Hello,

We service horizontal metal-cutting band saws and need a replacement lead screw and sliding nut block for the vise. Worn pairs let the jaw go slack during a cut. We expect to sell 1,500 pairs a year.

The jaw must travel at least 260 mm, in no more than 50 turns. Turning the wheel clockwise must push the jaw away from the wheel and close the vise. A 150 N pull on the 200 mm diameter wheel must give at least 3 kN at the jaw, even when coolant has washed the grease thin. The grip must hold when the wheel is released, with no separate lock. Expect chips, coolant, weekly greasing and about 60 clampings a day. Backlash should stay under 1 mm for five years.

The saw stays as it is:
- Bed: 68 mm slot between rails 21.5 mm thick. Below the rails there is room 95 mm wide and 30 mm deep.
- Jaw: slides on the rail tops; 48 mm bore, 18 mm deep, in its underside; held by one central M18 bolt at 120 N m. You specify the bolt's length.
- Screw support: bored 20 H8, centred 25 mm below the rail tops, inner face flat to 40 mm diameter. From that face we have 480 mm of free length under the bed.
- Return washer outside the support: 5 mm spring pin, 42 mm from the inner face.
- Handwheel: 16 mm bore, 31 mm hub starting 48.5 mm from the inner face, 5 x 5 x 20 key, M5 end screw.

The pair should weigh under 5 kg for the parcel rate and cost us no more than 65 euros to make. Our maker is a general machine shop with lathes, mills, grinders and presses. It buys from foundries, forges, bar and plate stockists, heat treaters, platers, moulders and bearing dealers.

Regards,
Saw spares purchasing

# The design

**What the wheel asks of the screw**

A 150 N pull at 100 mm radius gives 15 N m. That torque must become at least 3 kN with poor grease, and the same thread must hold when the hand lets go. I design both pieces for 5 kN, because fresh grease gives more force than thin grease.

Closing pushes the jaw away from the wheel, so the screw is in compression and its thrust goes back into the support. The stock also tries to tip the jaw, and the block must hold it down against the rails. Clockwise turning has to drive the block away, which makes the thread left-handed.

**Choosing the thread**

The turns limit and the self-holding grip pull in opposite directions. A 5 mm pitch needs 260/5 = 52 turns, which is too many. A 6 mm pitch needs 43.

On a 24 mm screw, an 8 mm pitch has a slope of 8/(π x 20) = 0.127. Thread friction of 0.10 on 15 degree flanks resists only 0.10/cos 15° = 0.104, so that thread would run back unless friction elsewhere held it. At 6 mm the slope is 6/(π x 21) = 0.091, and the thread holds by itself.

Tr30x6 would also work, but it adds about 0.7 kg of steel to the screw, and its larger friction radius gives less force for the same torque. The 24 mm screw is stiff enough. With the 17 mm root and 325 mm from collar to nut thread, the pinned buckling load is π² x 210,000 x 4,100/325² = 80 kN, against 5 kN.

The choice is Tr24x6 left-hand, one start. The profile is the standard trapezoid, but 6 mm is outside the standard series for 24 mm. Since we cut both halves ourselves, that costs an insert and no special stock. Groove roots 2 mm wide in both pieces leave 0.14 mm of axial backlash.

**Taking the thrust without losing the grip**

A ball thrust bearing would give more force for the same torque. It would also remove friction that helps hold the jaw, and it would need protection from coolant. A plain collar running on the support would wear the customer's saw.

I use a bought ISO 6525 thrust washer, 20 x 36 x 1.5 mm, with its steel back on the support and its bronze and PTFE face on the collar. Bearing pressure is 5,000/642 = 7.8 N/mm².

With thin grease (0.15 in the thread, 0.08 at the washer) the effective lever arms are 2.62 and 1.12 mm, so the force is 15,000/3.74 = 4.0 kN. With fresh grease (0.10 and 0.06) it is 15,000/2.90 = 5.2 kN. Both are before losses in the slide. The 0.2 kN above the 5 kN design load is small beside the reserves in the pieces.

**One iron block, or a guide with a separate nut**

A bronze nut in a guide block would stand more pressure, but it adds a piece, a fitted seat and a fastening. Cutting the thread straight into cast iron avoids all three and serves the cost limit.

The pressure allows it. The thread is 64 mm long over its countersinks and 57.6 mm at full depth, or 9.6 turns of 198 mm² each. That gives 5,000/1,900 = 2.6 N/mm², against the 4 to 7 N/mm² usual for steel on cast iron.

Threading the full 125 mm would need a boring bar reaching more than ten times its 12 mm diameter. The other half of the bore is therefore opened to 26 mm, where it clears the screw and holds grease.

**Fitting the slot and the jaw**

The block is a T section. Its tongue is 67.8 mm wide in the 68 mm slot, and 125 mm of length keeps it from skewing much. Shoulders 85 mm wide run under the rails and take the tipping load. Grooves 2.5 mm wide and 1 mm deep keep the rails' edges out of the corners.

A ring raised 0.2 mm on the top face seats the jaw 21.7 mm above the shoulders. With rails 21.5 mm thick, that leaves 0.2 mm of lift play when the bolt is tight.

A 47.9 mm boss enters the jaw's bore and carries the push, so the bolt only holds the jaw down. The boss stands 15.8 mm above the seat, short of the bore's 18 mm depth. Its root has 1,548 mm² of iron round the bolt hole, and 5,000/1,548 = 3.2 N/mm² of shear is small. At 120 N m the bolt, greasy from the hole, pulls about 120,000/(0.15 x 18) = 44,400 N, which puts at most 44,400/1,548 = 29 N/mm² of tension in the boss. The iron carries that too, with about 170 N/mm² of tensile strength in so thick a casting.

The M18 hole is tapped through into the bore. There are 28 mm of iron above the bore, and a blind hole would lose about 10 mm of that to the drill point and tap lead. The through hole has 27.5 mm of full thread, and with the bolt out it doubles as the greasing hole. The boss sits 6 mm off the middle, toward the clearance bore, so the bolt hole crosses only the last 4.5 mm of the nut thread.

The bolt should enter 22.5 to 27 mm below the boss top. At 29 mm it would touch the screw. Its length under the head is therefore 25 to 29 mm plus whatever lies between the head and the floor of the jaw's bore, a thickness we still need from the buyer.

**The screw from tip to wheel**

The thread section is 369 mm long, followed by an 18 mm relief, a 36 x 10 mm collar, a 50 mm journal and a 30 mm wheel seat. The total is 477 mm.

The collar makes the screw enter the support from inside, where 480 mm is free. A 402 mm thread would give 295 mm of travel, but the screw would be 510 mm long, 30 mm too long to go in.

The relief is 16.5 mm in diameter, below the thread root, so the threading tool runs out into air. Compression there is 5,000/214 = 23 N/mm², and 15 N m adds 17 N/mm² of shear. Together they equal 38 N/mm², which unhardened C45, yielding at about 305, carries easily.

The collar has two jobs. Its outer face takes the clamping thrust, and its inner face stops the block at full opening. The block's bore is 26 mm at both ends, so its end face lands on the collar's flat. An undercut beside the collar lets the washer lie flat.

**Making 1,500 pairs**

The block is sand-cast in EN-GJL-250 with the boss up. Every step narrows upward, so the pattern draws from one flat parting. The mass limit allows a solid casting, so there is no core to pay for. Sawing it from a rectangular billet would start with about 4.6 kg of iron for a 2.8 kg piece.

After stress relief, the sides, ends, guides and grooves are milled. The bore is drilled from both ends and the thread is single-pointed. The top, ring and boss are turned in one setting, which keeps the boss square to its seat, and the bolt hole is made in the same setting.

The screw is turned from 36 mm C45 bar between centres. About two thirds of the bar becomes chips. A collar fitted to thinner bar would save steel, but its joint would have to carry 5 kN and run true. Threading is single-point, because rolling would need dies for an off-series left-hand thread. The keyway and cross hole follow, and then the screw is oiled.

**Putting it together**

1. Grease both threads and wind the screw's tip into the clearance end of the block, anticlockwise.
2. Slip the washer over the journal, lined face to the collar.
3. Slide the block into the bed with its shoulders under the rails.
4. Pass the journal through the support, pin the return washer, and fit the key and wheel.
5. Lower the jaw over the boss and tighten its bolt to 120 N m.

**Check against the brief**

- **Travel, 260 mm:** met. It is 387 - 125 = 262 mm from flush with the tip to the collar. The nut thread is fully engaged throughout.
- **Turns, 50:** met, with 43 for 260 mm.
- **Clockwise closes:** met by the left-hand thread.
- **Force, 3 kN:** to be tested. The calculation gives 4.0 kN with thin grease, before slide losses. These may take 1.0 kN, and must be worked out once the buyer gives the stock's height on the jaw.
- **Holds when released:** met by calculation. Thread and washer friction together are about twice the back-driving torque with fresh grease. Holding under saw vibration is to be tested.
- **Backlash under 1 mm for five years:** to be tested. It starts at 0.14 mm in the thread, plus any end play at the return washer.
- **Chips, coolant, weekly greasing:** greasing is met through the bolt hole, with the jaw bolt out. The rest isn't shown, as the screw is bare and the block has no wipers. The wear test must run in chips and coolant to settle whether they need plating and wipers.
- **Room:** met. Once fitted, the screw reaches 398.5 mm from the support's face, and the block is 85 mm wide and 22.5 mm deep below the rails. During fitting, the 477 mm screw has 3 mm to spare in the 480 mm of free length.
- **Saw interfaces:** met at the sizes given, but missed for the jaw bolt. Its length can't be set until we know the jaw's thickness above its bore, and the model has no bolt. With the jaw resting on the rails, the nut's axis hangs 0.2 mm below the support's, within the thread's radial play of 0.07/tan 15° = 0.26 mm.
- **Mass, 5 kg:** met at 4.0 kg.
- **Cost, 65 euros:** not costed, so open until the maker prices both pieces and the washer. The one-piece iron nut, uncored casting and plain washer serve it.

**Trade-offs**

- Nothing wipes chips from the thread, so regular greasing matters and the need for wipers stays open.
- When the nut wears, the whole block is replaced.
- Too long a jaw bolt will jam the screw, so its length must be set before release.
- The threaded end belongs away from the wheel. Fitted the other way, the nut keeps only about 40 mm of full thread at full opening.
- The screw has no stop at its tip. With no stock in the vise, only the fixed jaw can keep the block from running off. We must ask the buyer where the jaws meet; if that is past 262 mm of travel, the tip needs a stop.

design.py (build123d, millimetres) builds the pieces and their assembly, and ends with product, the parts list, where each made piece names the folder of its shop programs. Its other words: bodies: what moves as one, the first standing still; joints: a tree, each at 0 in the pose drawn; stops: copies that meet at the end of a range; loops: pins that close a linkage; order: each copy with the way it comes from, and how far; show: about six seconds of the product at work; stands: false if it is held, hung or bolted down; mounted: what a wall, door or bench holds; comes_out: pulls right out; part_of: the larger machine; yearly: how many are made in a year; spec: the ratings, loads, sizes and flows of such a product; lead: screwed in along its way.

FILE: design.py
"""Lead screw, thrust washer and sliding nut block for the vise of a horizontal band saw."""
from math import radians, tan

from build123d import *


# Drive thread Tr24x6 LH, one start: the ISO 2904 profile, at a pitch outside its series for 24
THREAD_D, PITCH, THREAD_ANGLE = 24, 6, 30
CREST_GAP = 0.5
ROOT_W = 2  # in screw and nut alike, for 0.14 of backlash
SCREW_ROOT_D = THREAD_D - PITCH - 2 * CREST_GAP
NUT_BORE_D = THREAD_D - PITCH
NUT_ROOT_D = THREAD_D + 2 * CREST_GAP

# The saw's faces that the block fits
SLOT_W, SLOT_PLAY = 68, 0.2  # between the bed's rails
JAW_BORE_D, JAW_PLAY = 48, 0.1

# Nut block
LENGTH, WIDTH, HEIGHT = 125, 85, 44
TONGUE_W, TONGUE_H = SLOT_W - SLOT_PLAY, 21.5  # runs in the bed's slot, with the shoulders under the rails
GROOVE_W, GROOVE_DEPTH = 2.5, 1  # clears the rails' edges
BOSS_D, BOSS_H, BOSS_CHAMFER = JAW_BORE_D - JAW_PLAY, 16, 0.8  # enters the moving jaw
BOSS_X = 6  # from the middle of the length
RING_D, RING_H = 60, 0.2  # finely faced seat for the jaw; its height is the lift play
# The jaw bolt enters 27 at most, 2 short of the screw, and shuts the hole through which the nut is greased
BOLT_D, BOLT_PITCH, BOLT_MOUTH_D = 18, 2.5, 19  # ISO 261 M18, tightened to 120 N m
AXIS_DROP = 25  # screw axis under the top face
BOLT_DEPTH = BOSS_H + AXIS_DROP  # tapped right through into the clearance bore
NUT_L = 64  # threaded from one end, over both countersinks
CLEAR_D, CLEAR_ANGLE = 26, 118  # the rest of the bore clears the screw and holds grease
NUT_CHAMFER = (CLEAR_D - NUT_BORE_D) / 2
CLEAR_CONE = NUT_CHAMFER / tan(radians(CLEAR_ANGLE / 2))

# Lead screw
THREAD_L, TIP_CHAMFER = 369, 4  # the whole screw must fit in the 480 free under the bed to enter the support
RELIEF_D, RELIEF_L = 16.5, 18
RELIEF_SLOPE = (THREAD_D - RELIEF_D) / 2
COLLAR_D, COLLAR_L = 36, 10  # one face takes the clamping thrust, the other stops the block
JOURNAL_D, JOURNAL_L = 20, 50  # for a support bored 20 H8, ISO 286
JOURNAL_PLAY = 0.05  # middle of e7
UNDERCUT_L, UNDERCUT_DEPTH, UNDERCUT_RAMP = 2.5, 0.3, 1  # lets the thrust washer lie flat
PIN_D, PIN_MOUTH_D = 5, 6  # ISO 8752 pin of the saw's return washer
PIN_AT = 42  # from the support's inner face
SEAT_D, SEAT_L = 16, 30  # handwheel seat
KEY_W, KEY_DEPTH, KEY_L = 5, 3, 20  # DIN 6885 A 5x5x20
END_D, END_PITCH, END_DEPTH, END_DRILL_DEPTH = 5, 0.8, 12.5, 17  # M5 for the wheel's end screw
CENTRE_D, CENTRE_ANGLE = 7, 60  # lathe centres in both ends
CENTRE_DEPTH = CENTRE_D / 2 / tan(radians(CENTRE_ANGLE / 2))
CENTRE_PILOT_D, CENTRE_PILOT_DEPTH = END_D - END_PITCH, 7  # clears the tailstock's point
EDGE = 0.5  # chamfers on the shank

# Thrust washer, ISO 6525: steel back on the saw's support, bronze and PTFE face on the collar
WASHER_T, WASHER_PLAY = 1.5, 0.2

# Places along the screw, from its tip
COLLAR_Z = THREAD_L + RELIEF_L
JOURNAL_Z = COLLAR_Z + COLLAR_L
PIN_Z = JOURNAL_Z + WASHER_T + PIN_AT
SEAT_Z = JOURNAL_Z + JOURNAL_L
SCREW_L = SEAT_Z + SEAT_L
KEY_Z = SEAT_Z + SEAT_L / 2
NUT_Z = 29 * PITCH  # the block's threaded end, as it stands
STROKE = COLLAR_Z - LENGTH  # from flush with the tip to the collar

CLAMP_FORCE, WHEEL_TORQUE = 5000, 15  # N, and N m with the thread greased


def wind(travel):
    """Degrees that the screw turns to draw the block so far toward the collar."""
    return travel / PITCH * 360


def thread_turn(root_d, open_d):
    """One left-hand turn of the thread's groove about Z, from z = 0 on the +X side."""
    open_w = ROOT_W + abs(open_d - root_d) * tan(radians(THREAD_ANGLE / 2))
    with BuildPart() as turn:
        with BuildLine():
            Helix(PITCH, PITCH, root_d / 2, lefthand=True)
        with BuildSketch(Plane.XZ):
            Polygon((root_d / 2, -ROOT_W / 2), (open_d / 2, -open_w / 2),
                    (open_d / 2, open_w / 2), (root_d / 2, ROOT_W / 2), align=None)
        sweep(is_frenet=True)
    return turn.part


def make_nut_block():
    """Length along X, boss up, origin in the middle of the top face."""
    groove = thread_turn(NUT_ROOT_D, NUT_BORE_D - 1)
    nut_end = Plane((-LENGTH / 2, 0, -AXIS_DROP), x_dir=(0, 0, 1), z_dir=(1, 0, 0))
    with BuildPart() as block:
        # T section with a relief groove in each shoulder
        with BuildSketch(Plane.YZ):
            Rectangle(TONGUE_W, HEIGHT, align=(Align.CENTER, Align.MAX))
            with Locations((0, -TONGUE_H)):
                Rectangle(WIDTH, HEIGHT - TONGUE_H, align=(Align.CENTER, Align.MAX))
                with GridLocations(TONGUE_W + GROOVE_W, 0, 2, 1):
                    Rectangle(GROOVE_W, GROOVE_DEPTH, align=(Align.CENTER, Align.MAX), mode=Mode.SUBTRACT)
        extrude(amount=LENGTH / 2, both=True)

        # Faced ring, boss and bolt hole
        with BuildSketch(), Locations((BOSS_X, 0)):
            Circle(RING_D / 2)
        extrude(amount=RING_H)
        with BuildSketch(), Locations((BOSS_X, 0)):
            Circle(BOSS_D / 2)
        extrude(amount=BOSS_H)
        chamfer(block.edges().sort_by(Axis.Z)[-1], BOSS_CHAMFER)
        with Locations((BOSS_X, 0, BOSS_H)):
            CounterSinkHole(BOLT_D / 2, BOLT_MOUTH_D / 2, BOLT_DEPTH, 90)

        # Screw bore and drive thread
        with BuildSketch(Plane.XZ), Locations((-LENGTH / 2, -AXIS_DROP)):
            Polygon((0, 0), (LENGTH, 0), (LENGTH, CLEAR_D / 2), (NUT_L, CLEAR_D / 2),
                    (NUT_L - CLEAR_CONE, NUT_BORE_D / 2), (NUT_CHAMFER, NUT_BORE_D / 2),
                    (0, CLEAR_D / 2), align=None)
        revolve(axis=Axis(nut_end.origin, nut_end.z_dir), mode=Mode.SUBTRACT)
        with Locations(*[nut_end.offset(z) for z in range(-PITCH, NUT_L + PITCH, PITCH)]):
            add(groove, mode=Mode.SUBTRACT)
    return block.part


def make_lead_screw():
    """Along Z, from the tip to the handwheel's end."""
    groove = thread_turn(SCREW_ROOT_D, THREAD_D + 1)
    crest, relief, collar, seat = THREAD_D / 2, RELIEF_D / 2, COLLAR_D / 2, SEAT_D / 2
    journal = (JOURNAL_D - JOURNAL_PLAY) / 2
    undercut = journal - UNDERCUT_DEPTH
    with BuildPart() as screw:
        with BuildSketch(Plane.XZ):
            Polygon((0, CENTRE_DEPTH), (CENTRE_D / 2, 0), (crest - TIP_CHAMFER, 0), (crest, TIP_CHAMFER),
                    (crest, THREAD_L - RELIEF_SLOPE), (relief, THREAD_L), (relief, COLLAR_Z - RELIEF_SLOPE),
                    (crest, COLLAR_Z), (collar - EDGE, COLLAR_Z), (collar, COLLAR_Z + EDGE),
                    (collar, JOURNAL_Z - EDGE), (collar - EDGE, JOURNAL_Z), (undercut, JOURNAL_Z),
                    (undercut, JOURNAL_Z + UNDERCUT_L - UNDERCUT_RAMP), (journal, JOURNAL_Z + UNDERCUT_L),
                    (journal, SEAT_Z - EDGE), (journal - EDGE, SEAT_Z), (seat, SEAT_Z),
                    (seat, SCREW_L - EDGE), (seat - EDGE, SCREW_L), (0, SCREW_L), align=None)
        revolve(axis=Axis.Z)

        # Centre pilot, tapped end, keyway and pin hole
        with Locations(Plane.YX):
            Hole(CENTRE_PILOT_D / 2, CENTRE_PILOT_DEPTH)
        with Locations((0, 0, SCREW_L)):
            CounterSinkHole(END_D / 2, CENTRE_D / 2, END_DEPTH, CENTRE_ANGLE)
            Hole((END_D - END_PITCH) / 2, END_DRILL_DEPTH)
        with BuildSketch(Plane.YZ.offset(seat)), Locations((0, KEY_Z)):
            SlotOverall(KEY_L, KEY_W, rotation=90)
        extrude(amount=-KEY_DEPTH, mode=Mode.SUBTRACT)
        with PolarLocations(JOURNAL_D / 2, 2), Locations(Plane.YZ), Locations((0, PIN_Z)):
            CounterSinkHole(PIN_D / 2, PIN_MOUTH_D / 2, JOURNAL_D / 2, 90)

        # Drive thread
        with Locations(*[(0, 0, z) for z in range(-PITCH, THREAD_L + PITCH, PITCH)]):
            add(groove, mode=Mode.SUBTRACT)
    return screw.part


def make_thrust_washer():
    """Along Z, from its sliding face."""
    with BuildPart() as washer:
        with BuildSketch():
            Circle(COLLAR_D / 2)
            Circle((JOURNAL_D + WASHER_PLAY) / 2, mode=Mode.SUBTRACT)
        extrude(amount=WASHER_T)
    return washer.part


if __name__ == "__main__":
    assembly = Compound(children=[
        Location((0, -AXIS_DROP, NUT_Z + LENGTH / 2), (90, 0, 90)) * make_nut_block(),  # Nut block-1
        Location((0, 0, 0), (0, 0, 90)) * make_lead_screw(),  # Lead screw-1
        Location((0, 0, JOURNAL_Z)) * make_thrust_washer(),  # Thrust washer-1
    ])

product = {
    "name": "Band saw vise lead screw and nut block",
    "yearly": 1500,
    "part_of": "horizontal band saw vise",
    "stands": False,
    "mounted": ["Thrust washer-1"],
    "pieces": {
        "Nut block": {"folder": "nut_block", "material": "cast iron", "finish": "steel"},  # EN-GJL-250, bright
        "Lead screw": {"folder": "lead_screw", "material": "steel C45", "finish": "dark steel"},  # bare and oiled
        "Thrust washer": {"bought": f"thrust washer ISO 6525 {JOURNAL_D} x {COLLAR_D} x {WASHER_T}, steel-backed bronze and PTFE",
                          "material": "steel", "finish": "bronze", "grams": 8},
    },
    # The screw turns in place in the saw's support, and the saw's bed keeps the block from turning with it
    "bodies": {"support": ["Thrust washer-1"], "block": ["Nut block-1"], "screw": ["Lead screw-1"]},
    "joints": [
        {"name": "travel", "type": "slide", "on": "support", "moves": "block", "at": [0, 0, NUT_Z + LENGTH / 2],
         "axis": [0, 0, 1], "range": [-NUT_Z, STROKE - NUT_Z], "comes_out": True},
        {"name": "wind", "type": "screw", "on": "block", "moves": "screw", "at": [0, 0, NUT_Z + NUT_L / 2], "axis": [0, 0, 1],
         "pitch": -PITCH, "range": [wind(-NUT_Z), wind(STROKE - NUT_Z)], "comes_out": True},
    ],
    "loops": [{"between": ["screw", "support"], "at": [0, 0, JOURNAL_Z + WASHER_T / 2], "axis": [0, 0, 1]}],
    "stops": [{"joint": "travel", "at": STROKE - NUT_Z, "between": ["Nut block-1", "Lead screw-1"]},
              {"joint": "wind", "at": wind(STROKE - NUT_Z), "between": ["Lead screw-1", "Nut block-1"]}],
    "order": [
        {"put": ["Nut block-1"]},
        {"put": ["Lead screw-1"], "from": [0, 0, 1], "travel": NUT_Z + LENGTH + PITCH, "lead": -PITCH, "at": [0, 0, 0]},
        {"put": ["Thrust washer-1"], "from": [0, 0, 1], "travel": JOURNAL_L + SEAT_L + WASHER_T},
    ],
    "show": [
        {"move": {"wind": wind(3 * PITCH)}, "seconds": 1.5},
        {"move": {"wind": wind(2 * PITCH - NUT_Z)}, "seconds": 2.5},
        {"move": {"wind": 0}, "seconds": 2.5},
    ],
    "spec": {
        "size": [WIDTH, HEIGHT + BOSS_H, SCREW_L],
        "grams": 4040,
        "mates": [
            ["Nut block-1", f"M{BOLT_D}"], ["Nut block-1", f"jaw boss {JAW_BORE_D}"], ["Nut block-1", f"bed tongue {SLOT_W}"],
            ["Lead screw-1", f"M{END_D}"], ["Lead screw-1", f"journal {JOURNAL_D}"],
            ["Lead screw-1", f"keyed shaft {SEAT_D}", [0, 0, SEAT_Z], [0, 0, 1]],
        ],
        "work": [{"drive": "wind", "by": "hand", "out": "travel", "travel": STROKE, "newtons": CLAMP_FORCE,
                  "rated": 1000 * WHEEL_TORQUE}],
        "loads": [
            {"on": "Lead screw-1", "newtons": CLAMP_FORCE, "way": [0, 0, -1], "at": [0, 0, JOURNAL_Z]},
            {"on": "Nut block-1", "newtons": CLAMP_FORCE, "way": [0, 0, 1],
             "at": [0, -AXIS_DROP - BOSS_H / 2, NUT_Z + LENGTH / 2 + BOSS_X - BOSS_D / 2]},
            {"joint": "wind", "newton_metres": WHEEL_TORQUE},
        ],
    },
}
